**Kick-off: underwater thruster pod**

The national waterways agency is renewing the drives of its survey boats and unmanned inspection craft. Rope and weed stop the present ones, and leaking oil brings fines. It will tender for a fixed electric thruster pod with a ducted propeller. We plan for 150 a year.

**Performance**
- 608 N (62 kgf) static thrust ahead from 5 kW at 48 V, continuously, submerged. It must also run astern.
- 50 m depth, IP68, in sea or silty fresh water at 0 to 30 °C. Craft stay afloat between yearly lift-outs.
- No oil or grease that can escape. Loose line and weed should pass through.

**Room and mass**
- Below the hull: 210 mm wide, 170 mm long, 240 mm deep. Inside the hull: 65 mm high, cables excepted.
- 5 kg without cables, since crews lift craft by hand.

**Interfaces, fixed by the agency**
- The hull has a 67 mm hole and six M6 bolts on an 88 mm circle, three fore and three aft at 22° steps. It seals with a 71 x 2.5 mm O-ring.
- The inverter stays inside the craft. It brings three power cables, 15 mm across, and one six-core signal cable, 14 mm across. It wants three 5 V commutation signals and a winding temperature.

**Tender terms**
- Depots must change bearings, propeller parts and corrosion protection with hand tools, without disturbing the cables.
- Price carries most of the marks. Works cost should stay under €2,400, and all tooling together under €12,000.

**Our means**
We mill, turn, weld, cut and fold sheet, wind coils and cast resin. Regular suppliers offer castings, forgings, mouldings, extrusions, grinding, plating, anodising, rubber parts and circuit boards.

**Design reasoning**

**How much water, and how fast**

Static thrust is mass flow times jet speed, so a wide jet is cheap in power. A 128 mm outlet needs √(608 / (1,025 x 0.0129)) = 6.8 m/s, or 608 x 6.8 / 2 = 2.1 kW in the jet. An 80 mm outlet needs 3.3 kW. At a propeller efficiency near 66% that means 5 kW at the shaft, which a 5 kW supply can't give after motor losses.

I take a 117 mm waterway that widens to 128 mm at the outlet. At 2,500 rpm I estimate 12 N m for the propeller and up to 3 N m for rim drag and bearings, but only about 600 N of thrust, 8 N short. Full speed is therefore 2,550 rpm: 600 x (2,550 / 2,500)² = 624 N, for 15 x 1.04 = 15.6 N m or 4.2 kW at the shaft. The flow is then about 89 l/s, at 8.3 m/s in the bore. The motor is rated at 17 N m: 17 x 267 rad/s = 4.54 kW, which asks for 91% efficiency.

**Where the motor goes**

A motor in a hub is the usual answer. With a 60 mm rotor at 16 kPa of shear stress it would be 17 / (2π x 0.03² x 16,000) = 188 mm long, over the 170 mm allowed. It also puts a shaft in the stream, which collects rope, and needs a seal unless the motor floods.

Putting the motor in the duct's wall raises the gap radius to 77 mm. The same shear stress then needs only about 28 mm of stack. There is no shaft, gearbox, oil or running seal. Five blades point inward from the rim and leave an open circle of about 17 mm.

The duct is 185 mm outside and 150 mm long: a 100 mm housing, a 26 mm inlet and a 24 mm outlet.

**A thin motor that stands in water**

The stator has 36 slots and the rotor 32 poles. Many poles mean little flux in each, so a yoke of 2.45 mm suffices: half a tooth's 0.155 mWb through 2.45 x 28 mm makes 1.1 T, and the steel carries about 1.5 T. A quarter as many poles would need a yoke about four times as thick, and add some 15 mm to the duct's diameter.

Eighty sheets of 0.35 mm M270-35A steel keep core loss down at 16 x 2,550 / 60 = 680 Hz. At 12,000 sheets a year, laser cutting spares a stamping die that would eat the tooling budget.

Flux linkage of 5.1 mWb gives about 15 V a phase at full speed and 0.17 N m per ampere, so rated torque takes about 98 A. That suits a 48 V inverter: 15 x √6 = 37 V peak between lines leaves 11 V for the winding's own drop.

From magnet to tooth there are 0.9 mm of glass cover, 0.8 mm of water and a 1 mm glass-epoxy liner. The gap floods. Resin fills everything on the stator's side, so depth has no air space to crush. Up to 5,000 - 4,540 = 460 W of loss leaves through the resin and the aluminium housing.

**Bearings without a seal**

Greased rolling bearings of this diameter would need seals running at 19 m/s. Plain bearings can use the sea instead. Two stainless 316 runners turn in two flanged rings of phenolic laminate. Each ring combines a 145 mm journal with a thrust face.

Full thrust on about 4,400 mm² of pad gives 0.14 MPa. Twelve grooves feed the pads, and each pad has a wedge 0.04 mm deep to draw in a film. The front ring's wedges suit running ahead, the rear ring's astern.

Journal play is 0.4 mm on diameter and end play 0.8 mm. The 0.8 mm water gap leaves 0.6 mm for wear before rotor and liner touch.

**Building the rotor from the rim inward**

A PPS-GF40 carrier holds the blades inside and a steel back iron outside. A rolled aluminium comb spaces 32 bonded magnets, and a wound glass-epoxy cover shuts them in. Torque goes from the magnets through the iron, four cross pins and the carrier to the blade screws.

Each blade covers up to 84° but stands only 72° from the next. A one-piece propeller would overlap itself and couldn't leave a mould straight. Single blades can, so 750 PBT-GF30 mouldings a year come from one tool. No other piece needs a mould of its own, and the tooling money goes there.

Four M4 screws per blade pass through foot and carrier into the runners. They lean 15° toward the open ends, so a straight driver clears the vanes and the far rim: it passes 26.5 + 118 x tan 15° = 58 mm from the rotor's middle, and the rim ends at 36 mm.

**Fairings that still come off**

Cast metal fairings would need patterns and finishing. Turned acetal needs neither and doesn't corrode. It does swell and creep. The spigots are therefore 179 mm in a 180 mm seat, and steel bushes carry the screws' preload straight to the bearing's flange. Pockets from behind save mass. At worst the full thrust pulls on six M4 screws, 104 N each.

**Hanging it from the hull**

Thrust acts 115 mm below the hull face, which makes 624 x 0.115 = 72 N m. A milled aluminium socket takes it. The housing's wall is only 2.5 mm thick at its seats, too thin for good threads. Four M5 screws therefore pass through it into the 10 mm end rings. They stand 67 mm apart along the flow, so thrust pulls each with 624 x 0.0925 / 0.067 / 2 = 431 N.

Aluminium beside stainless steel in sea water needs protection. A zinc anode sits on a bare seat of the housing, and its screws and the socket's carry the current to the structure. Zinc protects poorly in fresh water, so craft that stay there get the same anode in magnesium, which the sea would use up too fast. The model shows the zinc one.

**Four cables through one tube**

A stainless tube rises through the hull's hole. Each phase runs from its cable through a copper sleeve, a strap and a bus ring to four coil groups. A star ring joins the other ends. Three Hall latches in the slot mouths and a thermistor share one small board and the signal cable.

Epoxy seals the joints and stripped cores. Above it, soft polyurethane grips 47 mm of each jacket and takes the pull. That length sets the tube's height: 50 mm above the hull face, under an 8 mm cap.

**Order of assembly and service**

1. Wind the stator, fit its rings and board, and bond it into the housing.
2. Solder the straps through the housing's window, connect the cables and close both ends with the end rings.
3. Fit socket, tube and cap over the cables, then cast both resins through the cap.
4. Fit the rear bearing and outlet ring, slide in the finished rotor, then fit the front bearing and inlet ring.
5. Fit the side plates and anode.

For service, six screws free the inlet ring, and the front bearing and rotor follow. Six more free the outlet ring and the rear bearing. Blades and runners are changed on the bench; the blades overlap, so all five slide out together. The cables stay put.

**Check against the brief**

- 608 N from 5 kW at 48 V: to be tested before release. At 2,550 rpm I estimate 624 N for 4.2 kW at the shaft, a margin of only 624 - 608 = 16 N.
- Continuous duty and running astern: to be tested.
- Room: met. Below the hull it is 185 mm wide (limit 210), 150 mm long (170) and 92.5 + 6 + 115 = 213.5 mm deep (240). Inside it rises 58 mm (65).
- 5 kg: missed. I estimate 5.7 kg, to be weighed. The thick duct round a narrow bore costs this, despite pockets and a short stack. I see no cheap way to lose 0.7 kg, so I ask the agency: may the pod weigh 5.7 kg? Without a yes it can't be released.
- 50 m and IP68: to be tested.
- Water temperature and a year afloat: to be tested, with swelling, silt wear and the life of both anodes, zinc in the sea and magnesium in fresh water.
- No oil or grease: met in motor and bearings, which hold none. The screws in the anode's current path go in with a little zinc paste; whether it washes out is to be tested.
- Passing line and weed: to be tested. The open centre helps, but the blades can still catch line.
- Hull and inverter interfaces: met. A 66 mm tube enters the 67 mm hole. Six M6 threads stand on 88 mm at 22° steps, three fore and three aft, round a groove for the 71 x 2.5 mm ring. The cap passes three 15 mm cables and one of 14 mm, whose six cores serve three 5 V Hall signals and the thermistor.
- Hand-tool service: met for bearings and anode, which hex keys free: six M4 screws at each end, two M5 for the anode. Blades and runners come off with hand tools too, but whether the rotor then runs smoothly without fresh balancing is to be tested.
- Cost and tooling: not costed. Both must be worked out before release, against €2,400 and €12,000. Laser-cut sheets, turned fairings and a single moulding tool serve them.

Three weaknesses stay open. The bearings must never run dry, and they rub lightly at low speed: the inverter needs a dry-run cut-out, not in the model yet. The potted stator and cables can't be repaired, only replaced; I have to ask the agency whether it agrees. The straps are soft-soldered close to laminate spacers, which needs a careful hand, and trial joints to show that the spacers survive.

design.py (build123d, millimetres) builds the pieces and their assembly, and ends with product, the parts list, where each made piece names the folder of its shop programs. Its other words: bodies: what moves as one, the first standing still; joins: how the copies of a body hold; joints: a tree, each at 0 in the pose drawn; cables: drawn only; order: each copy with the way it comes from, and how far; show: about six seconds of the product at work; stands: false if it is held, hung or bolted down; mounted: what a wall, door or bench holds; in_place: wound, tied or threaded where it sits; carries: the load of its use; yearly: how many are made in a year; spec: the ratings, loads, sizes and flows of such a product; drives: what moves each axis. Part 1 of 2:

FILE: design.py
"""Hubless rim-driven thruster pod, 5 kW at 48 V, subsea version.

Ring-shaped pieces are built about Z, with +Y up and +Z toward the inlet; those used at both ends have +Z outward.
Angles about the duct's axis run anticlockwise from +X, seen from the inlet. Heights are measured from that axis.
"""
import functools
from itertools import pairwise
from math import asin, copysign, cos, degrees, hypot, radians, sin, sqrt, tan

from build123d import *


# Duct
DUCT_D, BORE_D, DUCT_L = 185, 117, 150
PROPELLER_D = 133  # over the blades' feet
HOUSING_L, INLET_L = 100, 26  # lengths along the flow
OUTLET_L = DUCT_L - HOUSING_L - INLET_L
LEAD_IN, EDGE = 0.5, 0.3
SLIP, PLASTIC_SLIP, BOND, PRESS, PLASTIC_PRESS = 0.1, 0.2, 0.1, 0.02, 0.06  # on diameter
TOP, BOTTOM = 90, 270

# Screws, all A4 stainless. Anode, shell and socket screws carry the anode's current, and go in with zinc paste; the others with threadlocker.
# Clearance hole, pitch, countersunk head (ISO 10642), cap head (ISO 4762)
CLEAR = {3: 3.4, 4: 4.5, 5: 5.5}
PITCH = {3: 0.5, 4: 0.7, 5: 0.8, 6: 1.0}
FLAT_HEAD, FLAT_KEY = 2.24, {3: 2, 4: 2.5, 5: 3}
CAP_HEAD, CAP_KEY = {4: 7, 5: 8.5}, {4: 3, 5: 4}
SUNK = 0.15  # countersunk heads lie this far under the surface

# Housing, end rings and the glass-epoxy liner of the stator's bore
SEAT_D, STATOR_D, SHOULDER_D, SHOULDER_L = 180, 178, 176.5, 3
ROOM_L, END_RING_L, END_RING_LIP = 57, 10, 1.5
END_RING_MID = (ROOM_L + END_RING_L) / 2
CAN_ID, CAN_OD = 154.4, 156.4
CAN_L = ROOM_L + 2 * (END_RING_L - END_RING_LIP - BOND)
WINDOW_W, WINDOW_L, WINDOW_R = 48, ROOM_L + 1, 5
SHELL_SCREW, SHELL_SCREW_L, SHELL_TAP, SHELL_ANGLES = 3, 10, 8.5, (30, 150, 210, 330)
DOWEL_D, DOWEL_L, DOWEL_IN, DOWEL_CLEAR = 3, 12, 6, 3.2  # ISO 2338 m6 pins, pressed into blind holes

# Flow rings
RING_SCREW, RING_PCD, RING_CBORE_D = 4, 165, 8.5
RING_ANGLES = (0, 54, 126, 180, 234, 306)
BELL_R, NOSE_R, FLANK_R = 23, 8, 60
TAIL_D, TAIL_LAND, TAIL_R, TAIL_BLEND_R, HAUNCH_L, HAUNCH_R, THROAT_L, THROAT_R = 128, 5, 2.5, 5, 16, 14, 4, 15  # outlet's section
INLET_SCREW_L, OUTLET_SCREW_L, RING_THREAD, RING_TAP = 35, 25, 6, 7.1
BUSH_D, BUSH_ID, BUSH_FOOT_D, BUSH_FOOT_T = 6, 4.4, 9, 1.5  # steel bushes take the screws' preload past the acetal
SPIGOT_PLAY, RING_DOWEL_CLEAR = 1, 3.6  # room for the acetal to grow with water and warmth, so that the rings come off by hand
# Flooded lightening pockets, in steps: inner diameter, outer diameter, depth
INLET_POCKETS, OUTLET_POCKETS, POCKET_RIB, POCKET_R = ((124, 174, 13), (133, 174, 25), (148, 171, 30)), ((126, 174, 12), (130, 173, 18), (133, 157, 23)), 12, 5.5

# Water-lubricated bearings
ROTOR_L, JOURNAL_D, JOURNAL_PLAY, END_PLAY = 72, 145, 0.4, 0.8  # swelling and cold take 0.15 of the journal's play, tolerances 0.4 of the end play
FLANGE_T, LIP_L, MOUTH_L, MOUTH_ANGLE = 2, 15.4, 3, 15  # the mouth's cone lifts the rotor to the centre against the magnets' pull
GROOVES, FLUSH_GROOVES, GROOVE_R, GROOVE_LAND, GROOVE_DEPTH, FLUSH_END_D, VENT_D, VENT_PCD = 12, 4, 3, 0.5, 1.2, 149, 3, 137
PAD_D, WEDGE_ARC, WEDGE_DEPTH = JOURNAL_D - 2 * EDGE, 23, 0.04
GROOVE_ANGLES, FLUSH_ANGLES = ([(k + 0.5) * 360 / count for k in range(count)] for count in (GROOVES, FLUSH_GROOVES))
SPIGOT_L = (HOUSING_L - ROOM_L) / 2 - END_RING_L - FLANGE_T
BEARING_T = (HOUSING_L - ROTOR_L - END_PLAY) / 2 - SPIGOT_L

# Rotor
CARRIER_D, CARRIER_END_D, COLLAR_D, IRON_D, COVER_D = 140, 136, 148, 145, 152.8
POLES, MAGNET_T, MAGNET_L, MAGNET_ARC, CHANNEL_L = 32, 3, 30, 9.5, 40
CAGE_T, CAGE_RING_L, CAGE_BAR_ARC, CAGE_SEAM_ARC = 1.5, 1.5, 1.5, 1
CAGE_D = IRON_D + BOND + 2 * CAGE_T
RUNNER_L, RUNNER_ID, RUNNER_FACE_T, RUNNER_BAND, RUNNER_WALL = 15.8, 118, 2.5, 7.5, 1.5
RUNNER_D, RUNNER_Z = JOURNAL_D - JOURNAL_PLAY, ROTOR_L / 2 - RUNNER_L
CARRIER_L = ROTOR_L - 2 * RUNNER_FACE_T
PIN_D, PIN_L, PIN_ANGLES = 2, 4, (0, 90, 180, 270)  # captive under the magnets; their holes are blind, so that no water gets in
KEY_PIN_L, KEY_PIN_Z, KEY_PIN_ANGLE = 5, 3, 180  # a pin in each runner slides into a slot of the carrier, and lines up the blade screws' holes
KEY_SLOT_Z = RUNNER_Z + KEY_PIN_Z - EDGE

# Blades: at 2550 rpm they drive 89 l/s through the duct, for about 624 N of static thrust on 12.5 N m
BLADES, ROTOR_ANGLE = 5, -89.5
EDGE_FULLNESS, EDGE_LAND, SECTION_STEP = 0.3, 0.4, 15  # the mould parts on the edge's land
FOOT_L, FOOT_GAP, FOOT_WALL, FOOT_DRAFT, DRAFT = CARRIER_L - 0.4, 0.6, 3, 0.6, 1
ROOT_LINE, VANE_Z = (255, 1.4), 5
# Radius, half the angle covered; then pitch at mid chord, its growth for each degree aft (the camber), thickness and root blend.
# The leading edge has about 210 of pitch, and meets the water at 1 to 2 degrees
BLADE_ROWS = [(8.6, 4, 170, 0.6, 1.2, 0), (9.6, 13, 180, 0.7, 1.6, 0), (11.5, 24, 200, 0.9, 1.9, 0), (14, 31.5, 225, 1.2, 2.1, 0), (17, 36.5, 250, 1.5, 2.3, 0),
              (22, 41, 272, 1.8, 2.5, 0), (28, 42, 280, 1.9, 2.8, 0), (34, 40.3, 280, 1.9, 3, 0), (41, 36.6, 275, 1.8, 3.3, 0), (47, 33.3, 267, 1.7, 3.5, 0),
              (52, 31.1, 260, 1.5, 3.6, 0), (55, 30, 256, 1.4, 3.7, 0), (56.8, 29.6, *ROOT_LINE, 3.7, 0.2), (58, 29.7, *ROOT_LINE, 3.7, 0.6),
              (58.8, 29.9, *ROOT_LINE, 3.7, 1.2), (59.6, 30.2, *ROOT_LINE, 3.7, 2)]
# The screws lean toward the rotor's open ends, so that a straight driver passes the vanes and the far rim
BLADE_SCREW, BLADE_SCREW_L, BLADE_SCREW_ANGLES, BLADE_SCREW_Z, BLADE_SCREW_LEAN = 4, 12, (-19, 5), 26.5, 15
BLADE_HEAD_R, BLADE_CBORE_D = 59.8, 9.2  # the tips stay 0.5 under the runners' journals
FOOT_SCREWS = [(end * angle, end * BLADE_SCREW_Z) for end in (1, -1) for angle in BLADE_SCREW_ANGLES]
ROTOR_SCREWS = [(k * 360 / BLADES + angle, z) for k in range(BLADES) for angle, z in FOOT_SCREWS]
# The foot is cored from behind, with a boss round each screw: place across and along the flow, width, length
FOOT_POCKETS = [(0, 0, 63, 39), *[(end * y, end * BLADE_SCREW_Z, width, 8) for end in (1, -1) for y, width in ((-29, 5), (-7.5, 17), (21.5, 20))]]
FOOT_POCKET_R, FOOT_FLOOR_R, BOSS_CORE_D, BOSS_CORE_R = 2, 0.8, 5.6, 63.7

# Stator: 36 slots, three coils of eleven turns to a group, four groups in parallel to a phase, in star
SLOTS, SHEETS, SHEET_T = 36, 80, 0.35
STACK_L, SLOT_ANGLE = SHEETS * SHEET_T, 360 / SLOTS
TOOTH_TIP_D, YOKE_D, TOOTH_W, SHOE_W, SHOE_T, KEY_W, KEY_DEPTH = CAN_OD + BOND, 173, 4.6, 9.4, 1.5, 3, 0.8
LINER_T, LINER_CUFF, COIL_H, COIL_BUILD, WIRE_D, TAIL_PCD = 0.25, 1, 5.9, 4.2, 1.6, 170
COIL_R, COIL_END = TOOTH_TIP_D / 2 + SHOE_T + LINER_T, STACK_L / 2 + LINER_CUFF + COIL_BUILD
GROUP_ANGLES = [(3 * k + 2.5) * SLOT_ANGLE for k in range(SLOTS // 3)]  # U, V, W in turn
KEY_ANGLE = TOP + SLOT_ANGLE / 2

# Connections: copper rings between insulating spacers, 2.3 from the water and 1.8 from the housing at the least
BUS_ID, BUS_OD, BUS_T, TAB_W, TAB_HOLE_D, LUG_D = 159, 166, 1.5, 4.4, 1.8, 179.6
SPACER_D, SPACER_T, SPACER_PLAY, SPACER_EAR, SPACER_R, NOTCH_D, NOTCH_ARC = 168, 0.8, 0.4, 6, 1.5, 164, 15
SPACER_Z = [COIL_END + k * (SPACER_T + BUS_T) for k in range(3)]
BUS_Z = [z + SPACER_T for z in SPACER_Z]
PHASE_TAIL_L, STAR_TAIL_L = (BUS_Z[k] + BUS_T + SPACER_T / 2 - COIL_END for k in (2, 0))
STRAP_W, STRAP_T, STRAP_BEND_R, STRAP_TOP, STRAP_X = 7, 2, 2, 96, (-14.5, -4, 12)
STRAP_Y = (BUS_Z[0] + BUS_T + STRAP_T, BUS_Z[1] + BUS_T + STRAP_T, BUS_Z[2])  # U and V lap their lugs from behind, W from the front
SLEEVE_D, SLEEVE_L, SLEEVE_PIN_D, CORE_D, CORE_IN = 10, 14, 4, 7, 10  # a sleeve is as thick as its cable's insulated core
SLEEVE_TOP, JACKET_END, RESIN_TOP = STRAP_TOP + SLEEVE_L, 120, 122

# Sensors
# Each latch stands in the slot mouth just after its own phase's middle tooth. There the magnets give 0.2 T, and the winding's radial field cancels.
HALL_ANGLES = [GROUP_ANGLES[k] + SLOT_ANGLE / 2 for k in (3, 1, 2)]  # U, V, W
HALL, HALL_Z, LEG_D, LEG_PITCH, LEG_HOLE_D, LEG_R = (1.5, 4, 3.2), 10.5, 0.5, 1.27, 0.75, 79.7  # flat TO-92
NTC_D, NTC_L, NTC_R, NTC_Z, NTC_ANGLE, NTC_HOLE_D = 2.2, 2.8, 80.3, 17.9, 70, 0.65
BOARD_ID, BOARD_OD, BOARD_ARC, BOARD_T, BOARD_Z = CAN_OD + SPACER_PLAY, 176, 74, 1, BUS_Z[1]
LEG_END = BOARD_Z + BOARD_T + 0.8
BESIDE_HALL, DIVIDER_R, PARTS = 3.2, (83, 85.3), (2, 3.5, 1.2)  # chip resistors and capacitors, and the room that each takes
PLUG_SOCKET, PLUG, PLUG_IN, PLUG_R, PLUG_WAYS, PLUG_PITCH = (10.75, 4.05, 4.25), (8.75, 5.7, 2.9), 3, 86.9, 6, 1.25  # JST GH

# Socket, tube and cap
SOCKET_W, SOCKET_TOP, SOCKET_EDGE_R = 94, 115, 2
SOCKET_END_R, SOCKET_CORNER_R = 60, 10  # seen from above, it is as long as the housing
SOCKET_SCREW, SOCKET_SCREW_L, SOCKET_SCREW_X, SOCKET_CBORE_D, SOCKET_CBORE, SPOT_D, SPOT_H = 5, 30, 30, 9, 10, 6, 83
# Hull flange: three M6 fore and three aft on PCD 88, outside a groove for the hull's O-ring 71 x 2.5. Ring, bolts and their sealant are the installer's
MOUNT_SCREW, MOUNT_PCD, MOUNT_STEP, MOUNT_TAP = 6, 88, 22, 12
MOUNT_ANGLES = [end + k * MOUNT_STEP for end in (TOP, BOTTOM) for k in (-1, 0, 1)]
SEAL_ID, SEAL_W, SEAL_DEPTH = 71, 3.3, 1.9
PLATE_W, PLATE_T, PLATE_H, PLATE_SCREW = 15, 0.5, 99.5, 3
PLATE_L, PLATE_SCREW_L, PLATE_SCREW_PITCH, PLATE_TAP = 42, 6, 30, 7
TUBE_D, TUBE_TOP, CAP_H = 66, 165, 8
TUBE_ID, TUBE_IN, CAP_SPIGOT, CAP_ID, CAP_ROOF, FILL_D = 63, 12, 6, 57, 4, 6
TUBE_L = TUBE_TOP - SOCKET_TOP + TUBE_IN

# Cables with polyurethane jackets, on the corners of a square
PHASE_D, SENSOR_D, CABLE_PLAY, PHASE_TOP, SENSOR_TOP, CABLE_LEAN = 15, 14, 0.3, 244, 246, 5.5
PHASE_AT, SENSOR_AT = ((-12, -4), (-4, 12), (12, 4)), (4, -12)
LEAD_D = 1  # the sensor cable's cores, AWG 26

# Anode
ANODE_W, ANODE_T, ANODE_EDGE_R = 62, 6, 8
ANODE_L, ANODE_SCREW, ANODE_SCREW_L, ANODE_TAP = 94, 5, 16, 9
AXIS_Z = DUCT_D / 2 + ANODE_T

UP = (Align.CENTER, Align.CENTER, Align.MIN)
DOWN = (Align.CENTER, Align.CENTER, Align.MAX)


def polar(r, angle, z=0):
    return Vector(r * cos(radians(angle)), r * sin(radians(angle)), z)


def radial(r, angle, z=0, way=1):
    """A place on a cylinder whose Z points outward, or inward for way = -1."""
    return Plane(polar(r, angle, z), x_dir=(0, 0, 1), z_dir=polar(way, angle)).location


def half_section(*corners):
    """Half section of a turned piece. A corner is (diameter, z), then a chamfer (positive) or a radius (negative)."""
    with BuildSketch(Plane.XZ) as section:
        Polygon(*[(d / 2, z) for d, z, *_ in corners], align=None)
        for d, z, size in (corner for corner in corners if len(corner) == 3):
            corner = section.vertices().sort_by_distance((d / 2, z))[0]
            if size > 0:
                chamfer(corner, size)
            else:
                fillet(corner, -size)
    return section.sketch


def sector(inner_d, outer_d, middle, arc):
    with BuildSketch() as sketch:
        with BuildLine():
            inner = CenterArc((0, 0), inner_d / 2, middle - arc / 2, arc)
            outer = CenterArc((0, 0), outer_d / 2, middle - arc / 2, arc)
            Line(inner @ 0, outer @ 0)
            Line(inner @ 1, outer @ 1)
        make_face()
    return sketch.sketch


def countersink(d, depth, counterbore_d=None):
    """Room for an ISO 10642 screw whose head's top is at z = 0; the cone, or a counterbore, runs on through a curved face."""
    head, past = FLAT_HEAD * d, 2
    mouth = [(counterbore_d, (counterbore_d - head) / 2), (counterbore_d, d), (0, d)] if counterbore_d else [(head + 2 * past, past), (0, past)]
    with BuildPart() as room:
        revolve(half_section((0, -depth), (CLEAR[d], -depth), (CLEAR[d], (CLEAR[d] - head) / 2), *mouth), Axis.Z)
    return room.part


# ---------------------------------------------------------------- duct

def housing_section():
    end, room, stop = HOUSING_L / 2, ROOM_L / 2, STACK_L / 2
    return half_section((SEAT_D, -end, LEAD_IN), (DUCT_D, -end, EDGE), (DUCT_D, end, EDGE), (SEAT_D, end, LEAD_IN), (SEAT_D, room), (STATOR_D, room),
                        (STATOR_D, stop + SHOULDER_L), (SHOULDER_D, stop + SHOULDER_L), (SHOULDER_D, stop), (STATOR_D, stop), (STATOR_D, -room, EDGE), (SEAT_D, -room))


def make_housing():
    """The anode's seat, the countersinks and the bonded part of the bore are masked from anodising."""
    with BuildPart() as housing:
        revolve(housing_section(), Axis.Z)
        with BuildSketch(Plane.XZ):
            RectangleRounded(WINDOW_W, WINDOW_L, WINDOW_R)
            with GridLocations(2 * SOCKET_SCREW_X, 2 * END_RING_MID, 2, 2):
                Circle(CLEAR[SOCKET_SCREW] / 2)
        extrude(amount=-DUCT_D, mode=Mode.SUBTRACT)
        for z in (-END_RING_MID, END_RING_MID):
            with Locations(*[radial(DUCT_D / 2 - SUNK, angle, z) for angle in SHELL_ANGLES]):
                add(countersink(SHELL_SCREW, SHELL_SCREW_L), mode=Mode.SUBTRACT)
            with Locations(radial(DUCT_D / 2, BOTTOM, z)):
                Hole(CLEAR[ANODE_SCREW] / 2, DUCT_D - SEAT_D)
    return housing.part


def end_ring_section():
    outer, seat, floor = SEAT_D - SLIP, CAN_OD + BOND, END_RING_L - END_RING_LIP
    return half_section((seat, 0, LEAD_IN), (outer, 0, EDGE), (outer, END_RING_L, EDGE), (CAN_ID, END_RING_L, LEAD_IN), (CAN_ID, floor), (seat, floor))


def make_end_ring():
    """Bonded between housing and bore liner, it closes the stator's room: no hole opens into that. Its threads are masked from anodising."""
    middle, outer = END_RING_L / 2, (SEAT_D - SLIP) / 2
    with BuildPart() as ring:
        revolve(end_ring_section(), Axis.Z)
        with Locations(*[polar(RING_PCD / 2, angle, END_RING_L) for angle in RING_ANGLES]):
            Hole(RING_SCREW / 2, RING_TAP)
        with Locations(polar(RING_PCD / 2, TOP, END_RING_L)):
            Hole((DOWEL_D - PRESS) / 2, DOWEL_IN + LEAD_IN)
        with Locations(*[radial(outer, angle, middle) for angle in SHELL_ANGLES]):
            Hole(SHELL_SCREW / 2, SHELL_TAP)
        with Locations(radial(outer, BOTTOM, middle)):
            Hole(ANODE_SCREW / 2, ANODE_TAP)
        with Locations(*[Location((x, SPOT_H, middle), (-90, 0, 0)) for x in (-SOCKET_SCREW_X, SOCKET_SCREW_X)]):
            CounterBoreHole(SOCKET_SCREW / 2, SPOT_D / 2, 0, SOCKET_SCREW_L)
    return ring.part


def inlet_section():
    """A bell mouth, a small nose and a long flank, each tangent to the next."""
    bore, outer, spigot, crest = BORE_D / 2, DUCT_D / 2, (SEAT_D - SPIGOT_PLAY) / 2, SPIGOT_L + INLET_L
    nose_arc = degrees(asin((FLANK_R - outer + bore + BELL_R) / (FLANK_R - NOSE_R)))
    with BuildSketch(Plane.XZ) as section:
        with BuildLine():
            bell = JernArc((bore, crest - BELL_R), (0, 1), BELL_R, -90)
            nose = JernArc(bell @ 1, bell % 1, NOSE_R, -nose_arc)
            flank = JernArc(nose @ 1, nose % 1, FLANK_R, nose_arc - 90)
            Polyline(flank @ 1, (outer, SPIGOT_L + SLIP + EDGE), (outer - EDGE, SPIGOT_L + SLIP), (spigot, SPIGOT_L + SLIP), (spigot, LEAD_IN),
                     (spigot - LEAD_IN, 0), (bore + EDGE, 0), (bore, EDGE), bell @ 0)
        make_face()
    return section.sketch


def outlet_section():
    """A gentle diffuser inside a boat tail."""
    spigot, end = SEAT_D - SPIGOT_PLAY, SPIGOT_L + OUTLET_L
    return half_section((BORE_D, 0, EDGE), (spigot, 0, LEAD_IN), (spigot, SPIGOT_L + SLIP), (DUCT_D, SPIGOT_L + SLIP, EDGE), (DUCT_D, end - HAUNCH_L, -HAUNCH_R),
                        (TAIL_D + 2 * TAIL_LAND, end, -TAIL_BLEND_R), (TAIL_D, end, -TAIL_R), (BORE_D, THROAT_L, -THROAT_R))


def pocket_arcs():
    """Start and sweep of each pocket, between the ribs that carry screws and dowel."""
    return [(a, b - a) for a, b in pairwise(sorted((*RING_ANGLES, TOP, 360)))]


def pocket_outline(inner_d, outer_d, arc, inset=0):
    with BuildSketch() as outline:
        add(sector(inner_d + 2 * inset, outer_d - 2 * inset, arc / 2, arc))
        with Locations(Rot(Z=0), Rot(Z=arc)):
            Rectangle(DUCT_D, POCKET_RIB + 2 * inset, align=(Align.MIN, Align.CENTER), mode=Mode.SUBTRACT)
        fillet(outline.vertices(), POCKET_R - inset)
    return outline.sketch


def screw_seat(screw_length):
    return screw_length - RING_THREAD - FLANGE_T


def flow_ring(section, pockets, screw_length, scalloped=False):
    with BuildPart() as ring:
        revolve(section, Axis.Z)
        for inner_d, outer_d, depth in pockets:
            extrude([pocket_outline(inner_d, outer_d, arc).face().rotate(Axis.Z, start) for start, arc in pocket_arcs()], depth, dir=(0, 0, 1), mode=Mode.SUBTRACT)
        with Locations(*[polar(RING_PCD / 2, angle, screw_seat(screw_length)) for angle in RING_ANGLES]):
            CounterBoreHole((BUSH_D - PLASTIC_PRESS) / 2, RING_CBORE_D / 2, 0)
        with Locations(*[polar(RING_PCD / 2, angle) for angle in RING_ANGLES]):
            Hole((BUSH_FOOT_D + PLASTIC_SLIP) / 2, BUSH_FOOT_T)
        if scalloped:  # the counterbores run out through the steep flank
            with Locations(*[Location(polar(RING_PCD / 2, angle, screw_seat(screw_length)), angle) for angle in RING_ANGLES]):
                Box(DUCT_D - RING_PCD, RING_CBORE_D, OUTLET_L, align=(Align.MIN, Align.CENTER, Align.MIN), mode=Mode.SUBTRACT)
        with Locations(polar(RING_PCD / 2, TOP)):
            Hole(RING_DOWEL_CLEAR / 2, DOWEL_IN)
    return ring.part


def make_inlet_ring():
    return flow_ring(inlet_section(), INLET_POCKETS, INLET_SCREW_L)


def make_outlet_ring():
    return flow_ring(outlet_section(), OUTLET_POCKETS, OUTLET_SCREW_L, scalloped=True)


def bush_section(screw_length):
    top = screw_seat(screw_length)
    return half_section((BUSH_ID, 0), (BUSH_FOOT_D, 0), (BUSH_FOOT_D, BUSH_FOOT_T), (BUSH_D, BUSH_FOOT_T), (BUSH_D, top, EDGE / 2), (BUSH_ID, top))


def make_bush(screw_length):
    """The screw's head bears on its top, and its foot clamps the bearing's flange."""
    with BuildPart() as bush:
        revolve(bush_section(screw_length), Axis.Z)
    return bush.part


def bearing_ring_section():
    flange, pilot, lip = SEAT_D - 2 * LEAD_IN, CAN_ID - SLIP, -BEARING_T - LIP_L
    mouth = JOURNAL_D + 2 * MOUTH_L * tan(radians(MOUTH_ANGLE))
    return half_section((BORE_D, -BEARING_T, EDGE), (JOURNAL_D, -BEARING_T), (JOURNAL_D, lip + MOUTH_L), (mouth, lip), (pilot, lip, 2 * LEAD_IN), (pilot, -FLANGE_T),
                        (flange, -FLANGE_T), (flange, 0), (BORE_D, 0, EDGE))


def water_groove(end_d):
    with BuildPart() as groove:
        with Locations((end_d / 2, 0, GROOVE_DEPTH - BEARING_T)):
            Box(end_d - BORE_D + 4 * GROOVE_R, 2 * GROOVE_R + GROOVE_LAND, 2 * LIP_L, align=(Align.MAX, Align.CENTER, Align.MAX))
        fillet(groove.edges(), GROOVE_R)
    return groove.part


def water_wedge():
    """Rises anticlockwise from a groove to its pad's land. That suits the front ring going ahead, and the rear one, which is turned round, going astern."""
    slope = degrees(WEDGE_DEPTH / polar((BORE_D + PAD_D) / 4, WEDGE_ARC).Y)
    with BuildPart() as wedge:
        extrude(sector(BORE_D - GROOVE_R, PAD_D, 180 / GROOVES, 360 / GROOVES), GROOVE_DEPTH / 2, both=True)
        split(bisect_by=Plane(Rot(Z=WEDGE_ARC) * Rot(X=-slope)), keep=Keep.BOTTOM)
    return wedge.part


def make_bearing_ring():
    """Journal and tapered thrust pads in one. Twelve grooves feed the pads, four of them flush the journal too, and vents flood the flow ring's pockets."""
    with BuildPart() as ring:
        revolve(bearing_ring_section(), Axis.Z)
        with Locations(*[Location((0, 0, -BEARING_T), angle) for angle in GROOVE_ANGLES]):
            add(water_wedge(), mode=Mode.SUBTRACT)
        for angle in GROOVE_ANGLES:
            add(water_groove(FLUSH_END_D if angle in FLUSH_ANGLES else PAD_D), rotation=(0, 0, angle), mode=Mode.SUBTRACT)
        with PolarLocations(VENT_PCD / 2, GROOVES, 180 / GROOVES):
            Hole(VENT_D / 2)
        with Locations(*[polar(RING_PCD / 2, angle) for angle in RING_ANGLES]):
            Hole(CLEAR[RING_SCREW] / 2)
        with Locations(polar(RING_PCD / 2, TOP)):
            Hole(DOWEL_CLEAR / 2)
    return ring.part


def make_anode():
    """Its saddle is drawn onto the housing's bare seat, and its screws into the end rings; the socket's screws, on bare seats, lead on from those."""
    with BuildPart() as anode:
        with BuildSketch():
            SlotOverall(ANODE_L, ANODE_W, rotation=90)
        extrude(amount=2 * ANODE_T)
        fillet(anode.edges().group_by(Axis.Z)[0], ANODE_EDGE_R)
        with Locations((0, 0, AXIS_Z)):
            Cylinder(DUCT_D / 2, DUCT_L, rotation=(90, 0, 0), mode=Mode.SUBTRACT)
        with Locations(*[Location((0, y, SUNK), (180, 0, 0)) for y in (-END_RING_MID, END_RING_MID)]):
            add(countersink(ANODE_SCREW, ANODE_SCREW_L), mode=Mode.SUBTRACT)
    return anode.part


# ---------------------------------------------------------------- mount

def socket_outline():
    with BuildSketch() as outline:
        Rectangle(SOCKET_W, DUCT_L)
        for side in (-1, 1):
            with Locations((0, side * (SOCKET_END_R - HOUSING_L / 2))):
                Circle(SOCKET_END_R, mode=Mode.INTERSECT)
        fillet(outline.vertices(), SOCKET_CORNER_R)
    return outline.sketch


def plate_place(side, out=0):
    """The middle of a side plate on the socket, Z outward."""
    return Plane((side * (SOCKET_W / 2 + out), 0, PLATE_H - SOCKET_TOP), x_dir=(0, 1, 0), z_dir=(side, 0, 0)).location


def make_mounting_socket():
    """z = 0 is the face that meets the hull. The counterbores' floors and the threads are masked from anodising."""
    with BuildPart() as socket:
        extrude(socket_outline(), SOCKET_TOP / 2, dir=(0, 0, -1))
        fillet(socket.edges().group_by(Axis.Z)[-1], SOCKET_EDGE_R)
        CounterBoreHole(TUBE_ID / 2, TUBE_D / 2, TUBE_IN)
        chamfer(socket.faces().sort_by(Axis.Z)[-1].inner_wires()[0].edges(), LEAD_IN)
        with Locations((0, 0, -SOCKET_TOP)):
            Cylinder(DUCT_D / 2, DUCT_L, rotation=(90, 0, 0), mode=Mode.SUBTRACT)
        with GridLocations(2 * SOCKET_SCREW_X, 2 * END_RING_MID, 2, 2):
            CounterBoreHole(CLEAR[SOCKET_SCREW] / 2, SOCKET_CBORE_D / 2, SOCKET_CBORE)
        with Locations(*[polar(MOUNT_PCD / 2, angle) for angle in MOUNT_ANGLES]):
            Hole(MOUNT_SCREW / 2, MOUNT_TAP)
        with BuildSketch():
            Circle(SEAL_ID / 2 + SEAL_W)
            Circle(SEAL_ID / 2, mode=Mode.SUBTRACT)
        extrude(amount=-SEAL_DEPTH, mode=Mode.SUBTRACT)
        with Locations(plate_place(-1), plate_place(1)):
            with GridLocations(PLATE_SCREW_PITCH, 0, 2, 1):
                Hole(PLATE_SCREW / 2, PLATE_TAP)
    return socket.part


def make_side_plate():
    with BuildPart() as plate:
        with BuildSketch():
            SlotOverall(PLATE_L, PLATE_W)
            with GridLocations(PLATE_SCREW_PITCH, 0, 2, 1):
                Circle(CLEAR[PLATE_SCREW] / 2, mode=Mode.SUBTRACT)
        extrude(amount=PLATE_T)
    return plate.part


def tube_section():
    outer = TUBE_D - BOND
    return half_section((TUBE_ID, 0), (outer, 0, LEAD_IN), (outer, TUBE_L), (TUBE_ID, TUBE_L, LEAD_IN))


def make_tube():
    with BuildPart() as tube:
        revolve(tube_section(), Axis.Z)
    return tube.part


def cap_section():
    spigot, ceiling = TUBE_ID - PLASTIC_SLIP, CAP_H - CAP_ROOF
    return half_section((0, ceiling), (CAP_ID, ceiling), (CAP_ID, -CAP_SPIGOT), (spigot, -CAP_SPIGOT, LEAD_IN), (spigot, 0), (TUBE_D, 0, EDGE),
                        (TUBE_D, CAP_H, LEAD_IN), (0, CAP_H))


def make_cap():
    """Holds the cables while they are potted through its middle hole."""
    with BuildPart() as cap:
        revolve(cap_section(), Axis.Z)
        for places, d in ((PHASE_AT, PHASE_D + CABLE_PLAY), ([SENSOR_AT], SENSOR_D + CABLE_PLAY), ([(0, 0)], FILL_D)):
            with Locations(*[(x, y, CAP_H) for x, y in places]):
                CounterSinkHole(d / 2, d / 2 + LEAD_IN, counter_sink_angle=90)
    return cap.part


def make_cable_potting():
    """Soft polyurethane fills tube and cap to the brim. It bonds to 47 mm of each jacket, and takes the cables' pull and flexing."""
    spigot, ceiling = -CAP_SPIGOT, CAP_H - CAP_ROOF
    with BuildPart() as potting:
        revolve(half_section((0, RESIN_TOP - TUBE_TOP), (TUBE_ID, RESIN_TOP - TUBE_TOP), (TUBE_ID, spigot), (CAP_ID, spigot), (CAP_ID, ceiling), (FILL_D, ceiling),
                             (FILL_D, CAP_H - LEAD_IN), (0, CAP_H - LEAD_IN)), Axis.Z)
        for places, d in ((PHASE_AT, PHASE_D), ([SENSOR_AT], SENSOR_D)):
            with Locations(*places):
                Hole(d / 2)
    return potting.part


# ---------------------------------------------------------------- rotor

def mean_line(angle, pitch, growth):
    """How far upstream the middle of the vane lies at that angle."""
    return VANE_Z + (pitch - growth * angle / 2) * angle / 360


def blade_section(r, half_angle, pitch, growth, thickness, blend):
    """Upstream and downstream curve of a round-edged lens that lies along a cambered helix of radius r."""
    arc, rise = r * radians(half_angle), pitch * half_angle / 360
    grown, depth = 1 + blend / arc, (thickness / 2 + blend) * hypot(arc, rise) / arc - EDGE_LAND / 2
    curves = []
    for side in (1, -1):
        points = []
        for turn in range(0, 181, SECTION_STEP):
            along, full = cos(radians(turn)), sin(radians(turn))
            half, angle = depth * full * (1 + EDGE_FULLNESS * along**2) + EDGE_LAND / 2, along * grown * half_angle
            points.append(polar(r, angle, mean_line(angle, pitch, growth) + side * half))
        nose = side * radians(SECTION_STEP) * (1 + EDGE_FULLNESS) * depth
        curves.append(Edge.make_spline(points, [Vector(0, 0, nose), Vector(0, 0, -nose)], parameters=list(range(len(points))), scale=False))
    return curves


def blade_vane():
    sections = [blade_section(*row) for row in BLADE_ROWS]
    sides = [Shell.make_loft([Wire([curve]) for curve in curves]).face() for curves in zip(*sections)]
    rim = [Face.make_surface_from_curves(*edges) for edges in zip(*(side.edges() for side in sides))]
    return Solid(Shell([*sides, *rim])).fix()


def foot_half_width(x):
    """Neighbouring feet meet at the waterway; behind it their sides fall away, for draft."""
    corner = polar(BORE_D / 2, 180 / BLADES)
    return corner.Y - FOOT_GAP / 2 - (x - corner.X) * tan(radians(DRAFT))


@functools.cache
def moulded_blade():
    """The blade stands on +X. The foot's wet face falls away to both ends from the root's helix, for draft."""
    bore, back, reach = BORE_D / 2, PROPELLER_D / 2, FOOT_L + VANE_Z
    with BuildPart() as blade:
        for angle in range(-40, 41, 10):
            with BuildSketch(Plane.XZ.rotated((0, 0, angle))):
                with Locations((0, mean_line(angle, *ROOT_LINE))):
                    Polygon((bore, 0), (bore + FOOT_DRAFT, -reach), (back + 1, -reach), (back + 1, reach), (bore + FOOT_DRAFT, reach), align=None)
        loft()
        with BuildSketch():
            Polygon(*[(x, side * foot_half_width(x)) for x, side in ((0, -1), (back + 1, -1), (back + 1, 1), (0, 1))], align=None)
            add(sector(bore, PROPELLER_D - SLIP, 0, 120), mode=Mode.INTERSECT)
        extrude(amount=FOOT_L / 2, both=True, mode=Mode.INTERSECT)
        for y, z, width, length in FOOT_POCKETS:
            with BuildPart(mode=Mode.SUBTRACT) as pocket:
                with BuildSketch(Plane.YZ.offset(back + 1)):
                    with Locations((y, z)):
                        RectangleRounded(width, length, FOOT_POCKET_R)
                extrude(amount=-back / 4, taper=DRAFT)
                Cylinder(bore + FOOT_WALL, FOOT_L, rotation=(0, 0, 180), mode=Mode.SUBTRACT)
                fillet(pocket.faces().sort_by_distance((sqrt((bore + FOOT_WALL) ** 2 - y**2), y, z))[0].edges(), FOOT_FLOOR_R)
        with BuildPart(mode=Mode.SUBTRACT):
            with BuildSketch(*[Plane(polar(BOSS_CORE_R, angle, z) - (FOOT_WALL, 0, 0), z_dir=(1, 0, 0)) for angle, z in FOOT_SCREWS]):
                Circle(BOSS_CORE_D / 2)
            extrude(amount=back - bore, taper=-DRAFT)
            Cylinder(BOSS_CORE_R, FOOT_L, rotation=(0, 0, 180), mode=Mode.SUBTRACT)
        add(blade_vane())
    return blade.part


def blade_screw_places(screws):
    return [radial(BLADE_HEAD_R, angle, z, -1) * Rot(Y=copysign(BLADE_SCREW_LEAN, z)) for angle, z in screws]


def make_blade():
    with BuildPart() as blade:
        add(moulded_blade())
        with Locations(*blade_screw_places(FOOT_SCREWS)):
            add(countersink(BLADE_SCREW, BLADE_SCREW_L, BLADE_CBORE_D), mode=Mode.SUBTRACT)
    return blade.part


def carrier_section():
    end, step, neck, seat, stop = CARRIER_L / 2, CHANNEL_L / 2, CARRIER_END_D - SLIP, CARRIER_D - BOND, MAGNET_L / 2
    return half_section((PROPELLER_D, -end, EDGE), (neck, -end, EDGE), (neck, -step), (seat, -step, LEAD_IN), (seat, stop), (IRON_D, stop), (IRON_D, stop + CAGE_RING_L),
                        (COLLAR_D, stop + CAGE_RING_L), (COLLAR_D, step), (neck, step), (neck, end, EDGE), (PROPELLER_D, end, EDGE))


def make_carrier():
    """Takes up no water, and with the cover shuts in the back iron and magnets."""
    with BuildPart() as carrier:
        revolve(carrier_section(), Axis.Z)
        with Locations(*blade_screw_places(ROTOR_SCREWS)):
            Hole(CLEAR[BLADE_SCREW] / 2, BLADE_SCREW_L)
        with Locations(*[radial(IRON_D / 2, angle) for angle in PIN_ANGLES]):
            Hole(PIN_D / 2, PIN_L + EDGE)
        with BuildSketch(*[Plane(radial(BORE_D / 2, KEY_PIN_ANGLE, end * CARRIER_L / 2)) for end in (1, -1)]):
            SlotCenterToCenter(CARRIER_L - 2 * KEY_SLOT_Z, PIN_D + SLIP)
        extrude(amount=(COLLAR_D - BORE_D) / 2, mode=Mode.SUBTRACT)
    return carrier.part


def back_iron_section():
    end = MAGNET_L / 2
    return half_section((CARRIER_D, -end), (IRON_D, -end), (IRON_D, end), (CARRIER_D, end, LEAD_IN))


def make_back_iron():
    with BuildPart() as iron:
        revolve(back_iron_section(), Axis.Z)
        with Locations(*[radial(IRON_D / 2, angle) for angle in PIN_ANGLES]):
            Hole((PIN_D - PRESS) / 2, PIN_L)
    return iron.part


def runner_section(relieved=True):
    floor, relief = RUNNER_L - RUNNER_FACE_T, RUNNER_D - 2 * RUNNER_WALL
    inside = [(relief, floor), (relief, RUNNER_BAND), (CARRIER_END_D, RUNNER_BAND)] if relieved else [(CARRIER_END_D, floor)]
    return half_section((CARRIER_END_D, 0, LEAD_IN), (RUNNER_D, 0), (RUNNER_D, RUNNER_L, LEAD_IN), (RUNNER_ID, RUNNER_L, EDGE), (RUNNER_ID, floor), *inside)


def runner_screw_places():
    return [Pos(Z=-RUNNER_Z) * place for place in blade_screw_places([(angle, z) for angle, z in ROTOR_SCREWS if z > 0])]


def make_runner():
    """The turning half of a bearing. Its face reaches in over the blades' feet; their screws hold it, and come out under the journal's mouth."""
    with BuildPart() as runner:
        revolve(runner_section(), Axis.Z)
        with Locations(*runner_screw_places()):
            Cylinder(BLADE_SCREW / 2, BLADE_SCREW_L + BLADE_SCREW, align=DOWN, mode=Mode.SUBTRACT)
        with Locations(radial(RUNNER_D / 2, KEY_PIN_ANGLE, KEY_PIN_Z)):
            Hole((PIN_D - PRESS) / 2, KEY_PIN_L)
    return runner.part


def make_magnet_cage():
    """A comb, rolled round the back iron: its teeth space the magnets, and its back stops them."""
    bore = CAGE_D - 2 * CAGE_T
    with BuildPart() as cage:
        with BuildSketch(Plane.XY.offset(MAGNET_L / 2)):
            add(sector(bore, CAGE_D, 180, 360 - CAGE_SEAM_ARC))
        extrude(amount=CAGE_RING_L, dir=(0, 0, 1))
        with BuildSketch():
            with PolarLocations(0, POLES, 180 / POLES):
                add(sector(bore, CAGE_D, 0, CAGE_BAR_ARC))
        extrude(amount=MAGNET_L / 2, both=True)
    return cage.part


def make_magnet():
    with BuildPart() as magnet:
        extrude(sector(IRON_D, IRON_D + 2 * MAGNET_T, 0, MAGNET_ARC), MAGNET_L / 2, both=True)
    return magnet.part


def make_rotor_cover():
    """Glass and epoxy, bonded to the carrier for 5 mm beyond each end of the magnets. It is turned under size, and its cut fibres are sealed with a gel coat."""
    step, end, seat = CHANNEL_L / 2, MAGNET_L / 2, CARRIER_D - BOND
    with BuildPart() as cover:
        revolve(half_section((seat, -step), (COVER_D, -step, LEAD_IN), (COVER_D, step, LEAD_IN), (CAGE_D, step), (CAGE_D, -end), (seat, -end)), Axis.Z)
        with PolarLocations(0, POLES):
            add(make_magnet(), mode=Mode.SUBTRACT)
    return cover.part


# ---------------------------------------------------------------- stator

def stator_outline(outer_d):
    """The notch in the yoke clocks the sheets in the stack, and fills with resin as a key."""
    with BuildSketch() as outline:
        Circle(outer_d / 2)
        Circle(YOKE_D / 2, mode=Mode.SUBTRACT)
        with PolarLocations(TOOTH_TIP_D / 2, SLOTS, SLOT_ANGLE / 2):
            Rectangle((YOKE_D - TOOTH_TIP_D) / 2 + SHOE_T, TOOTH_W, align=(Align.MIN, Align.CENTER))
            Rectangle(2 * SHOE_T, SHOE_W)
        Circle(TOOTH_TIP_D / 2, mode=Mode.SUBTRACT)
        with PolarLocations(STATOR_D / 2, 1, KEY_ANGLE):
            Rectangle(2 * KEY_DEPTH, KEY_W, mode=Mode.SUBTRACT)
    return outline.sketch


def make_lamination():
    with BuildPart() as sheet:
        extrude(stator_outline(STATOR_D - BOND), SHEET_T)
    return sheet.part


def make_slot_liner():
    """Lines yoke, teeth and shoes, and stands past both ends of the stack; its lips are folded over the slot's mouth after winding."""
    back = TOOTH_TIP_D / 2 + SHOE_T
    wall = [Vector(back, -SHOE_W / 2), Vector(back, -TOOTH_W / 2), Vector(sqrt(YOKE_D**2 - TOOTH_W**2) / 2, -TOOTH_W / 2)]
    left = [corner.rotate(Axis.Z, SLOT_ANGLE / 2) for corner in wall]
    right = [Vector(corner.X, -corner.Y) for corner in reversed(left)]
    with BuildPart() as liner:
        with BuildSketch():
            with BuildLine():
                Polyline(*right, *left)
                ThreePointArc(left[-1], (YOKE_D / 2, 0), right[0])
            make_face()
            offset(amount=-LINER_T, kind=Kind.INTERSECTION, mode=Mode.SUBTRACT)
        extrude(amount=STACK_L / 2 + LINER_CUFF, both=True)
    return liner.part


def make_coil_group(hollow=True):
    """Three coils wound without a break, the middle one reversed. One tail goes aft to its phase, the other forward to the star."""
    width = TOOTH_W + 2 * LINER_T
    with BuildPart() as group:
        with BuildSketch(*[Plane.YZ.rotated((0, 0, k * SLOT_ANGLE)).offset(COIL_R) for k in (-1, 0, 1)]):
            RectangleRounded(width + 2 * COIL_BUILD, 2 * COIL_END, COIL_BUILD)
            if hollow:
                Rectangle(width, 2 * (COIL_END - COIL_BUILD), mode=Mode.SUBTRACT)
        extrude(amount=COIL_H)
        for side in (-1, 1):
            with Locations(Location(polar(COIL_R + COIL_H / 2, side * SLOT_ANGLE / 2, -side * STACK_L / 2), side * SLOT_ANGLE / 2)):
                Cylinder(WIRE_D / 2, COIL_BUILD, rotation=(90, 0, 0))
            with Locations(polar(TAIL_PCD / 2, side * SLOT_ANGLE, side * COIL_END)):
                d, length = WIRE_D if hollow else TAB_HOLE_D, STAR_TAIL_L if side > 0 else PHASE_TAIL_L
                Cylinder(d / 2, length if hollow else length + SPACER_T / 2, align=UP if side > 0 else DOWN)
    return group.part


def make_bore_liner():
    """Parts the stator from the sea, and is the inner wall of the resin's mould."""
    with BuildPart() as liner:
        revolve(half_section((CAN_ID, -CAN_L / 2), (CAN_OD, -CAN_L / 2, EDGE), (CAN_OD, CAN_L / 2, EDGE), (CAN_ID, CAN_L / 2)), Axis.Z)
    return liner.part


def make_bus_spacer():
    """Centres on the bore liner, and holds the coils' tails in its ears; its notches pass the resin and the sensors. It is milled, since a burnt edge would conduct."""
    with BuildPart() as spacer:
        with BuildSketch() as outline:
            Circle(SPACER_D / 2)
            with PolarLocations(TAIL_PCD / 2, len(GROUP_ANGLES)):
                Circle(SPACER_EAR / 2)
            Circle((CAN_OD + SPACER_PLAY) / 2, mode=Mode.SUBTRACT)
            with PolarLocations(0, len(GROUP_ANGLES)):
                add(sector(CAN_ID, NOTCH_D, 0, NOTCH_ARC), mode=Mode.SUBTRACT)
            fillet([corner for corner in outline.vertices() if round(2 * hypot(corner.X, corner.Y), 1) in (NOTCH_D, SPACER_D)], SPACER_R)
            with PolarLocations(TAIL_PCD / 2, len(GROUP_ANGLES)):
                Circle(TAB_HOLE_D / 2, mode=Mode.SUBTRACT)
        extrude(amount=SPACER_T)
    return spacer.part


def make_bus_ring(phase):
    with BuildPart() as ring:
        with BuildSketch():
            with Locations((STRAP_X[phase], 0)):
                Rectangle(STRAP_W, LUG_D, align=(Align.CENTER, Align.MIN))
            Circle(LUG_D / 2, mode=Mode.INTERSECT)
            Circle(BUS_OD / 2)
            Circle(BUS_ID / 2, mode=Mode.SUBTRACT)
            with Locations(*[Location(polar(TAIL_PCD / 2, angle - SLOT_ANGLE), angle - SLOT_ANGLE) for angle in GROUP_ANGLES[phase::3]]):
                Circle(TAB_W / 2)
                Rectangle(TAIL_PCD - BUS_OD, TAB_W, align=(Align.MAX, Align.CENTER))
                Circle(TAB_HOLE_D / 2, mode=Mode.SUBTRACT)
        extrude(amount=BUS_T)
    return ring.part


def make_star_ring():
    with BuildPart() as ring:
        with BuildSketch():
            Circle((TAIL_PCD + TAB_W) / 2)
            Circle((TAIL_PCD - TAB_W) / 2, mode=Mode.SUBTRACT)
            with Locations(*[polar(TAIL_PCD / 2, angle + SLOT_ANGLE) for angle in GROUP_ANGLES]):
                Circle(TAB_HOLE_D / 2, mode=Mode.SUBTRACT)
        extrude(amount=BUS_T)
    return ring.part


def strap_offset(phase):
    """From a cable's axis to the middle of its strap's outer face."""
    return STRAP_X[phase] - PHASE_AT[phase][0], STRAP_Y[phase] - PHASE_AT[phase][1]


def make_phase_strap(phase):
    """Stands on a spacer's rim, laps its ring's lug by 5.8, and leads up through the window to its cable. The origin is the seat of the cable's sleeve."""
    (x, y), foot = strap_offset(phase), BUS_ID / 2 - STRAP_TOP
    with BuildPart() as strap:
        with BuildSketch(Plane.YZ.offset(x)) as side:
            Polygon((0, 0), (0, -STRAP_T), (y - STRAP_T, -STRAP_T), (y - STRAP_T, foot), (y, foot), (y, 0), align=None)
            fillet(side.vertices().sort_by_distance((y - STRAP_T, -STRAP_T))[0], STRAP_BEND_R)
            fillet(side.vertices().sort_by_distance((y, 0))[0], STRAP_BEND_R + STRAP_T)
        extrude(amount=STRAP_W / 2, both=True)
        with Locations((-PHASE_AT[phase][0], 0, -STRAP_TOP)):
            Cylinder(SPACER_D / 2, DUCT_L, rotation=(90, 0, 0), mode=Mode.SUBTRACT)
        with BuildSketch():
            with Locations((x / 2, 0)):
                RectangleRounded(SLEEVE_D + abs(x), SLEEVE_D, STRAP_T / 2)
        extrude(amount=-STRAP_T)
        Hole((SLEEVE_PIN_D + BOND) / 2)
    return strap.part


def cable_sleeve_section():
    return half_section((0, -STRAP_T), (SLEEVE_PIN_D, -STRAP_T, EDGE), (SLEEVE_PIN_D, 0), (SLEEVE_D, 0), (SLEEVE_D, SLEEVE_L, EDGE), (0, SLEEVE_L))


def make_cable_sleeve():
    with BuildPart() as sleeve:
        revolve(cable_sleeve_section(), Axis.Z)
        with Locations((0, 0, SLEEVE_L)):
            CounterSinkHole(CORE_D / 2, CORE_D / 2 + LEAD_IN, CORE_IN, 90)
    return sleeve.part


def make_sensor_board():
    """Lies on the front spacer, 3 mm off the end turns; the latches, in their slots, clock it."""
    with BuildPart() as board:
        with BuildSketch():
            add(sector(BOARD_ID, BOARD_OD, TOP, BOARD_ARC))
            for angles, legs, d in ((HALL_ANGLES, 3, LEG_HOLE_D), ([NTC_ANGLE], 2, NTC_HOLE_D)):
                with Locations(*[Location(polar(LEG_R, angle), angle) for angle in angles]), GridLocations(0, LEG_PITCH, 1, legs):
                    Circle(d / 2, mode=Mode.SUBTRACT)
        extrude(amount=BOARD_T)
    return board.part


def make_sensor_socket():
    """The origin is the middle of its mouth, which faces +Y."""
    with BuildPart() as socket:
        Box(*PLUG_SOCKET, align=(Align.CENTER, Align.MAX, Align.CENTER))
        Box(PLUG[0], 2 * PLUG_IN, PLUG[2], mode=Mode.SUBTRACT)
    return socket.part

def make_sensor_plug():
    with BuildPart() as plug:
        with Locations((0, PLUG[1] / 2 - PLUG_IN)):
            Box(*PLUG)
    return plug.part


def make_hall_latch():
    """The origin is the foot of the face that looks at the magnets. The legs are cranked outward to the board."""
    x, out, crank = HALL[0] / 2, LEG_R - TOOTH_TIP_D / 2, COIL_END - HALL_Z
    with BuildPart() as latch:
        Box(*HALL, align=(Align.MIN, Align.CENTER, Align.MIN))
        for y in (-LEG_PITCH, 0, LEG_PITCH):
            for ends in pairwise([(x, y, HALL[2]), (x, y, crank), (out, y, crank + BUS_T), (out, y, LEG_END - HALL_Z)]):
                with BuildSketch(*[Plane(end, z_dir=(0, 0, 1)) for end in ends]):
                    Circle(LEG_D / 2)
                loft()
    return latch.part


def make_thermistor():
    """A bead between the end turns of two phases, on two legs."""
    with BuildPart() as thermistor:
        Cylinder(NTC_D / 2, NTC_L, rotation=(0, 90, 0))
        with Locations((LEG_R - NTC_R, 0)), GridLocations(0, LEG_PITCH, 1, 2):
            Cylinder(LEG_D / 2, LEG_END - NTC_Z, align=UP)
    return thermistor.part


UPRIGHT = Rot(-90, 0, 0)  # turns a piece built with Z up into the duct's frame
PLUG_PLACE = Pos(0, PLUG_R, BOARD_Z + BOARD_T + PLUG_SOCKET[2] / 2)
HALL_PLACES = [Location(polar(TOOTH_TIP_D / 2, angle, HALL_Z), angle) for angle in HALL_ANGLES]
NTC_PLACE = Location(polar(NTC_R, NTC_ANGLE, NTC_Z), NTC_ANGLE)
CHIP_PLACES = [*[(LEG_R + EDGE, angle + side * BESIDE_HALL) for angle in HALL_ANGLES for side in (-1, 1)], *[(r, NTC_ANGLE) for r in DIVIDER_R]]
SLEEVE_PLACES = [UPRIGHT * Pos(x, y, STRAP_TOP) for x, y in PHASE_AT]
BUS_PLACES = [Pos(Z=-z - BUS_T) for z in BUS_Z]
SPACER_PLACES = [*[Location((0, 0, -z - SPACER_T), GROUP_ANGLES[0] - SLOT_ANGLE) for z in SPACER_Z],
                 *[Location((0, 0, z), GROUP_ANGLES[0] + SLOT_ANGLE) for z in SPACER_Z[:2]]]


def sensor_leads():
    """The sensor cable's cores, side by side from the plug to the end of the jacket."""
    ends = [PLUG_PLACE.position + (0, PLUG[1] - PLUG_IN, 0), (UPRIGHT * Pos(*SENSOR_AT, JACKET_END)).position]
    return [Edge.make_spline([end + way.position for end in ends], [Vector(0, 1, 0)] * 2) for way in GridLocations(PLUG_PITCH, 0, PLUG_WAYS, 1)]


def make_stator_resin():
    """Cast under vacuum between housing and bore liner; it rises through the window, and seals 10 mm of each stripped core above its sleeve."""
    room, stop, cuff, back = ROOM_L / 2, STACK_L / 2, STACK_L / 2 + LINER_CUFF, TOOTH_TIP_D + 2 * SHOE_T - SLIP
    with BuildPart() as resin:
        with BuildSketch(Plane.XZ):
            RectangleRounded(WINDOW_W, WINDOW_L, WINDOW_R)
        extrude(amount=-RESIN_TOP)
        Cylinder(DUCT_D / 2, DUCT_L, mode=Mode.INTERSECT)
        with BuildPart():
            with Locations(UPRIGHT):
                Cylinder(TUBE_ID / 2, RESIN_TOP, align=UP)
            Cylinder(DUCT_D / 2, DUCT_L, mode=Mode.SUBTRACT)
        with Locations((0, 0, -END_RING_MID), (0, 0, END_RING_MID)):
            Cylinder(SEAT_D / 2, END_RING_L, mode=Mode.SUBTRACT)
        revolve(half_section((0, -room), (STATOR_D, -room), (STATOR_D, stop), (SHOULDER_D, stop), (SHOULDER_D, stop + SHOULDER_L), (STATOR_D, stop + SHOULDER_L),
                             (STATOR_D, room), (0, room)), Axis.Z)
        Hole(CAN_OD / 2)
        extrude(stator_outline(STATOR_D), stop, both=True, mode=Mode.SUBTRACT)
        # It soaks the wires in the slots too
        revolve(half_section((back, -cuff), (YOKE_D + SLIP, -cuff), (YOKE_D + SLIP, cuff), (back, cuff)), Axis.Z, mode=Mode.SUBTRACT)
        with PolarLocations(0, len(GROUP_ANGLES), GROUP_ANGLES[0]):
            add(make_coil_group(hollow=False), mode=Mode.SUBTRACT)
        buried = [*[place * make_bus_spacer() for place in SPACER_PLACES], Pos(Z=BUS_Z[0]) * make_star_ring(), *[place * make_bus_ring(k) for k, place in enumerate(BUS_PLACES)],
                  *[place * make_phase_strap(k) for k, place in enumerate(SLEEVE_PLACES)], *[place * make_hall_latch() for place in HALL_PLACES], NTC_PLACE * make_thermistor(),
                  Pos(Z=BOARD_Z) * extrude(sector(BOARD_ID, BOARD_OD, TOP, BOARD_ARC), BOARD_T, dir=(0, 0, 1), mode=Mode.PRIVATE),
                  PLUG_PLACE * make_sensor_socket(), PLUG_PLACE * make_sensor_plug()]
        for piece in buried:
            add(piece, mode=Mode.SUBTRACT)
        with BuildPart(mode=Mode.SUBTRACT):
            with Locations(*SLEEVE_PLACES):
                Cylinder(SLEEVE_D / 2, JACKET_END - STRAP_TOP, align=UP)
                Cylinder((SLEEVE_PIN_D + BOND) / 2, STRAP_T, align=DOWN)
            for places, d in ((PHASE_AT, PHASE_D), ([SENSOR_AT], SENSOR_D)):
                with Locations(*[UPRIGHT * Pos(x, y, JACKET_END) for x, y in places]):
                    Cylinder(d / 2, RESIN_TOP - JACKET_END, align=UP)
            with Locations(*[Location(polar(r, angle, BOARD_Z + BOARD_T), angle) for r, angle in CHIP_PLACES]):
                Box(*PARTS, align=UP)
        for path in sensor_leads():
            with BuildSketch(Plane(path @ 0, z_dir=path % 0)):
                Circle(LEAD_D / 2)
            sweep(path=path, mode=Mode.SUBTRACT)
    return resin.part


# ---------------------------------------------------------------- standard parts

def socket_screw(d, length, head, key, key_depth):
    """head: the corners of its half section, from the shank to the top."""
    top = head[-1][1]
    with BuildPart() as screw:
        revolve(half_section((0, -length), (d, -length, d / 10), *head, (0, top)), Axis.Z)
        with BuildSketch(Plane.XY.offset(top)):
            RegularPolygon(key / 2, 6, major_radius=False)
        extrude(amount=-key_depth, mode=Mode.SUBTRACT)
    return screw.part


def make_cap_screw(d, length):
    return socket_screw(d, length, [(d, 0), (CAP_HEAD[d], 0), (CAP_HEAD[d], d, d / 10)], CAP_KEY[d], 0.55 * d)


def make_countersunk_screw(d, length):
    return socket_screw(d, length, [(d, (1 - FLAT_HEAD) * d / 2), (FLAT_HEAD * d, 0)], FLAT_KEY[d], 0.44 * d)


def make_button_screw(d, length):
    return socket_screw(d, length, [(d, 0), (1.9 * d, 0), (1.9 * d, 0.08 * d), (1.45 * d, 0.55 * d, -0.5 * d)], FLAT_KEY[d], 0.33 * d)


def make_dowel(d, length):
    with BuildPart() as dowel:
        Cylinder(d / 2, length, align=UP)
        chamfer(dowel.edges().filter_by(GeomType.CIRCLE), d / 10)
    return dowel.part


POD = Location((0, 0, AXIS_Z), (90, 0, 0))
ROTOR = POD * Rot(Z=ROTOR_ANGLE)
SOCKET = Pos(Z=AXIS_Z + SOCKET_TOP)
ENDS = (POD, POD * Rot(Y=180))
RUNNERS = [ROTOR * Rot(X=flip) * Pos(Z=RUNNER_Z) for flip in (0, 180)]
FRONT, REAR = (end * Pos(Z=HOUSING_L / 2 - SPIGOT_L) for end in ENDS)


if __name__ == "__main__":
    end_ring, bearing_ring, runner, blade, magnet, side_plate = make_end_ring(), make_bearing_ring(), make_runner(), make_blade(), make_magnet(), make_side_plate()
    lamination, liner, coil_group, sleeve = make_lamination(), make_slot_liner(), make_coil_group(), make_cable_sleeve()
    spacer, latch, inlet_bush, outlet_bush = make_bus_spacer(), make_hall_latch(), make_bush(INLET_SCREW_L), make_bush(OUTLET_SCREW_L)
    inlet_screw, outlet_screw = make_cap_screw(RING_SCREW, INLET_SCREW_L), make_cap_screw(RING_SCREW, OUTLET_SCREW_L)
    shell_screw, blade_screw = make_countersunk_screw(SHELL_SCREW, SHELL_SCREW_L), make_countersunk_screw(BLADE_SCREW, BLADE_SCREW_L)
    socket_bolt, anode_screw = make_cap_screw(SOCKET_SCREW, SOCKET_SCREW_L), make_countersunk_screw(ANODE_SCREW, ANODE_SCREW_L)
    plate_screw, dowel, pin, key_pin = make_button_screw(PLATE_SCREW, PLATE_SCREW_L), make_dowel(DOWEL_D, DOWEL_L), make_dowel(PIN_D, PIN_L), make_dowel(PIN_D, KEY_PIN_L)
    assembly = Compound(children=[
        POD * make_housing(),  # Housing-1
        *[end * Pos(Z=ROOM_L / 2) * end_ring for end in ENDS],  # End ring
        *[POD * radial(DUCT_D / 2 - SUNK, angle, side * END_RING_MID) * shell_screw for angle in SHELL_ANGLES for side in (1, -1)],  # Shell screw
        *[end * Pos(polar(RING_PCD / 2, TOP, -FLANGE_T - DOWEL_IN)) * dowel for end in (FRONT, REAR)],  # Dowel
        *[end * bearing_ring for end in (FRONT, REAR)],  # Bearing ring
        FRONT * make_inlet_ring(),  # Inlet ring-1
        REAR * make_outlet_ring(),  # Outlet ring-1
        *[FRONT * Pos(polar(RING_PCD / 2, angle)) * inlet_bush for angle in RING_ANGLES],  # Inlet bush
        *[REAR * Pos(polar(RING_PCD / 2, angle)) * outlet_bush for angle in RING_ANGLES],  # Outlet bush
        *[FRONT * Pos(polar(RING_PCD / 2, angle, screw_seat(INLET_SCREW_L))) * inlet_screw for angle in RING_ANGLES],  # Inlet screw
        *[REAR * Pos(polar(RING_PCD / 2, angle, screw_seat(OUTLET_SCREW_L))) * outlet_screw for angle in RING_ANGLES],  # Outlet screw
        Location() * make_anode(),  # Anode-1
        *[POD * radial(AXIS_Z - SUNK, BOTTOM, side * END_RING_MID) * anode_screw for side in (1, -1)],  # Anode screw
        SOCKET * make_mounting_socket(),  # Mounting socket-1
        *[SOCKET * Pos(Z=-SOCKET_CBORE) * place * socket_bolt for place in GridLocations(2 * SOCKET_SCREW_X, 2 * END_RING_MID, 2, 2)],  # Socket screw
        *[SOCKET * plate_place(side) * side_plate for side in (-1, 1)],  # Side plate
        *[SOCKET * plate_place(side, PLATE_T) * place * plate_screw for side in (-1, 1) for place in GridLocations(PLATE_SCREW_PITCH, 0, 2, 1)],  # Plate screw
        SOCKET * Pos(Z=-TUBE_IN) * make_tube(),  # Tube-1
        Pos(Z=AXIS_Z + TUBE_TOP) * make_cap(),  # Cap-1
        Pos(Z=AXIS_Z + TUBE_TOP) * make_cable_potting(),  # Cable potting-1
        *[POD * Pos(Z=STACK_L / 2 - (k + 1) * SHEET_T) * lamination for k in range(SHEETS)],  # Lamination
        *[POD * Rot(Z=k * SLOT_ANGLE) * liner for k in range(SLOTS)],  # Slot liner
        *[POD * Rot(Z=angle) * coil_group for angle in GROUP_ANGLES],  # Coil group
        POD * make_bore_liner(),  # Bore liner-1
        *[POD * place * spacer for place in SPACER_PLACES],  # Bus spacer
        POD * Pos(Z=BUS_Z[0]) * make_star_ring(),  # Star ring-1
        POD * BUS_PLACES[0] * make_bus_ring(0),  # Bus ring U-1
        POD * BUS_PLACES[1] * make_bus_ring(1),  # Bus ring V-1
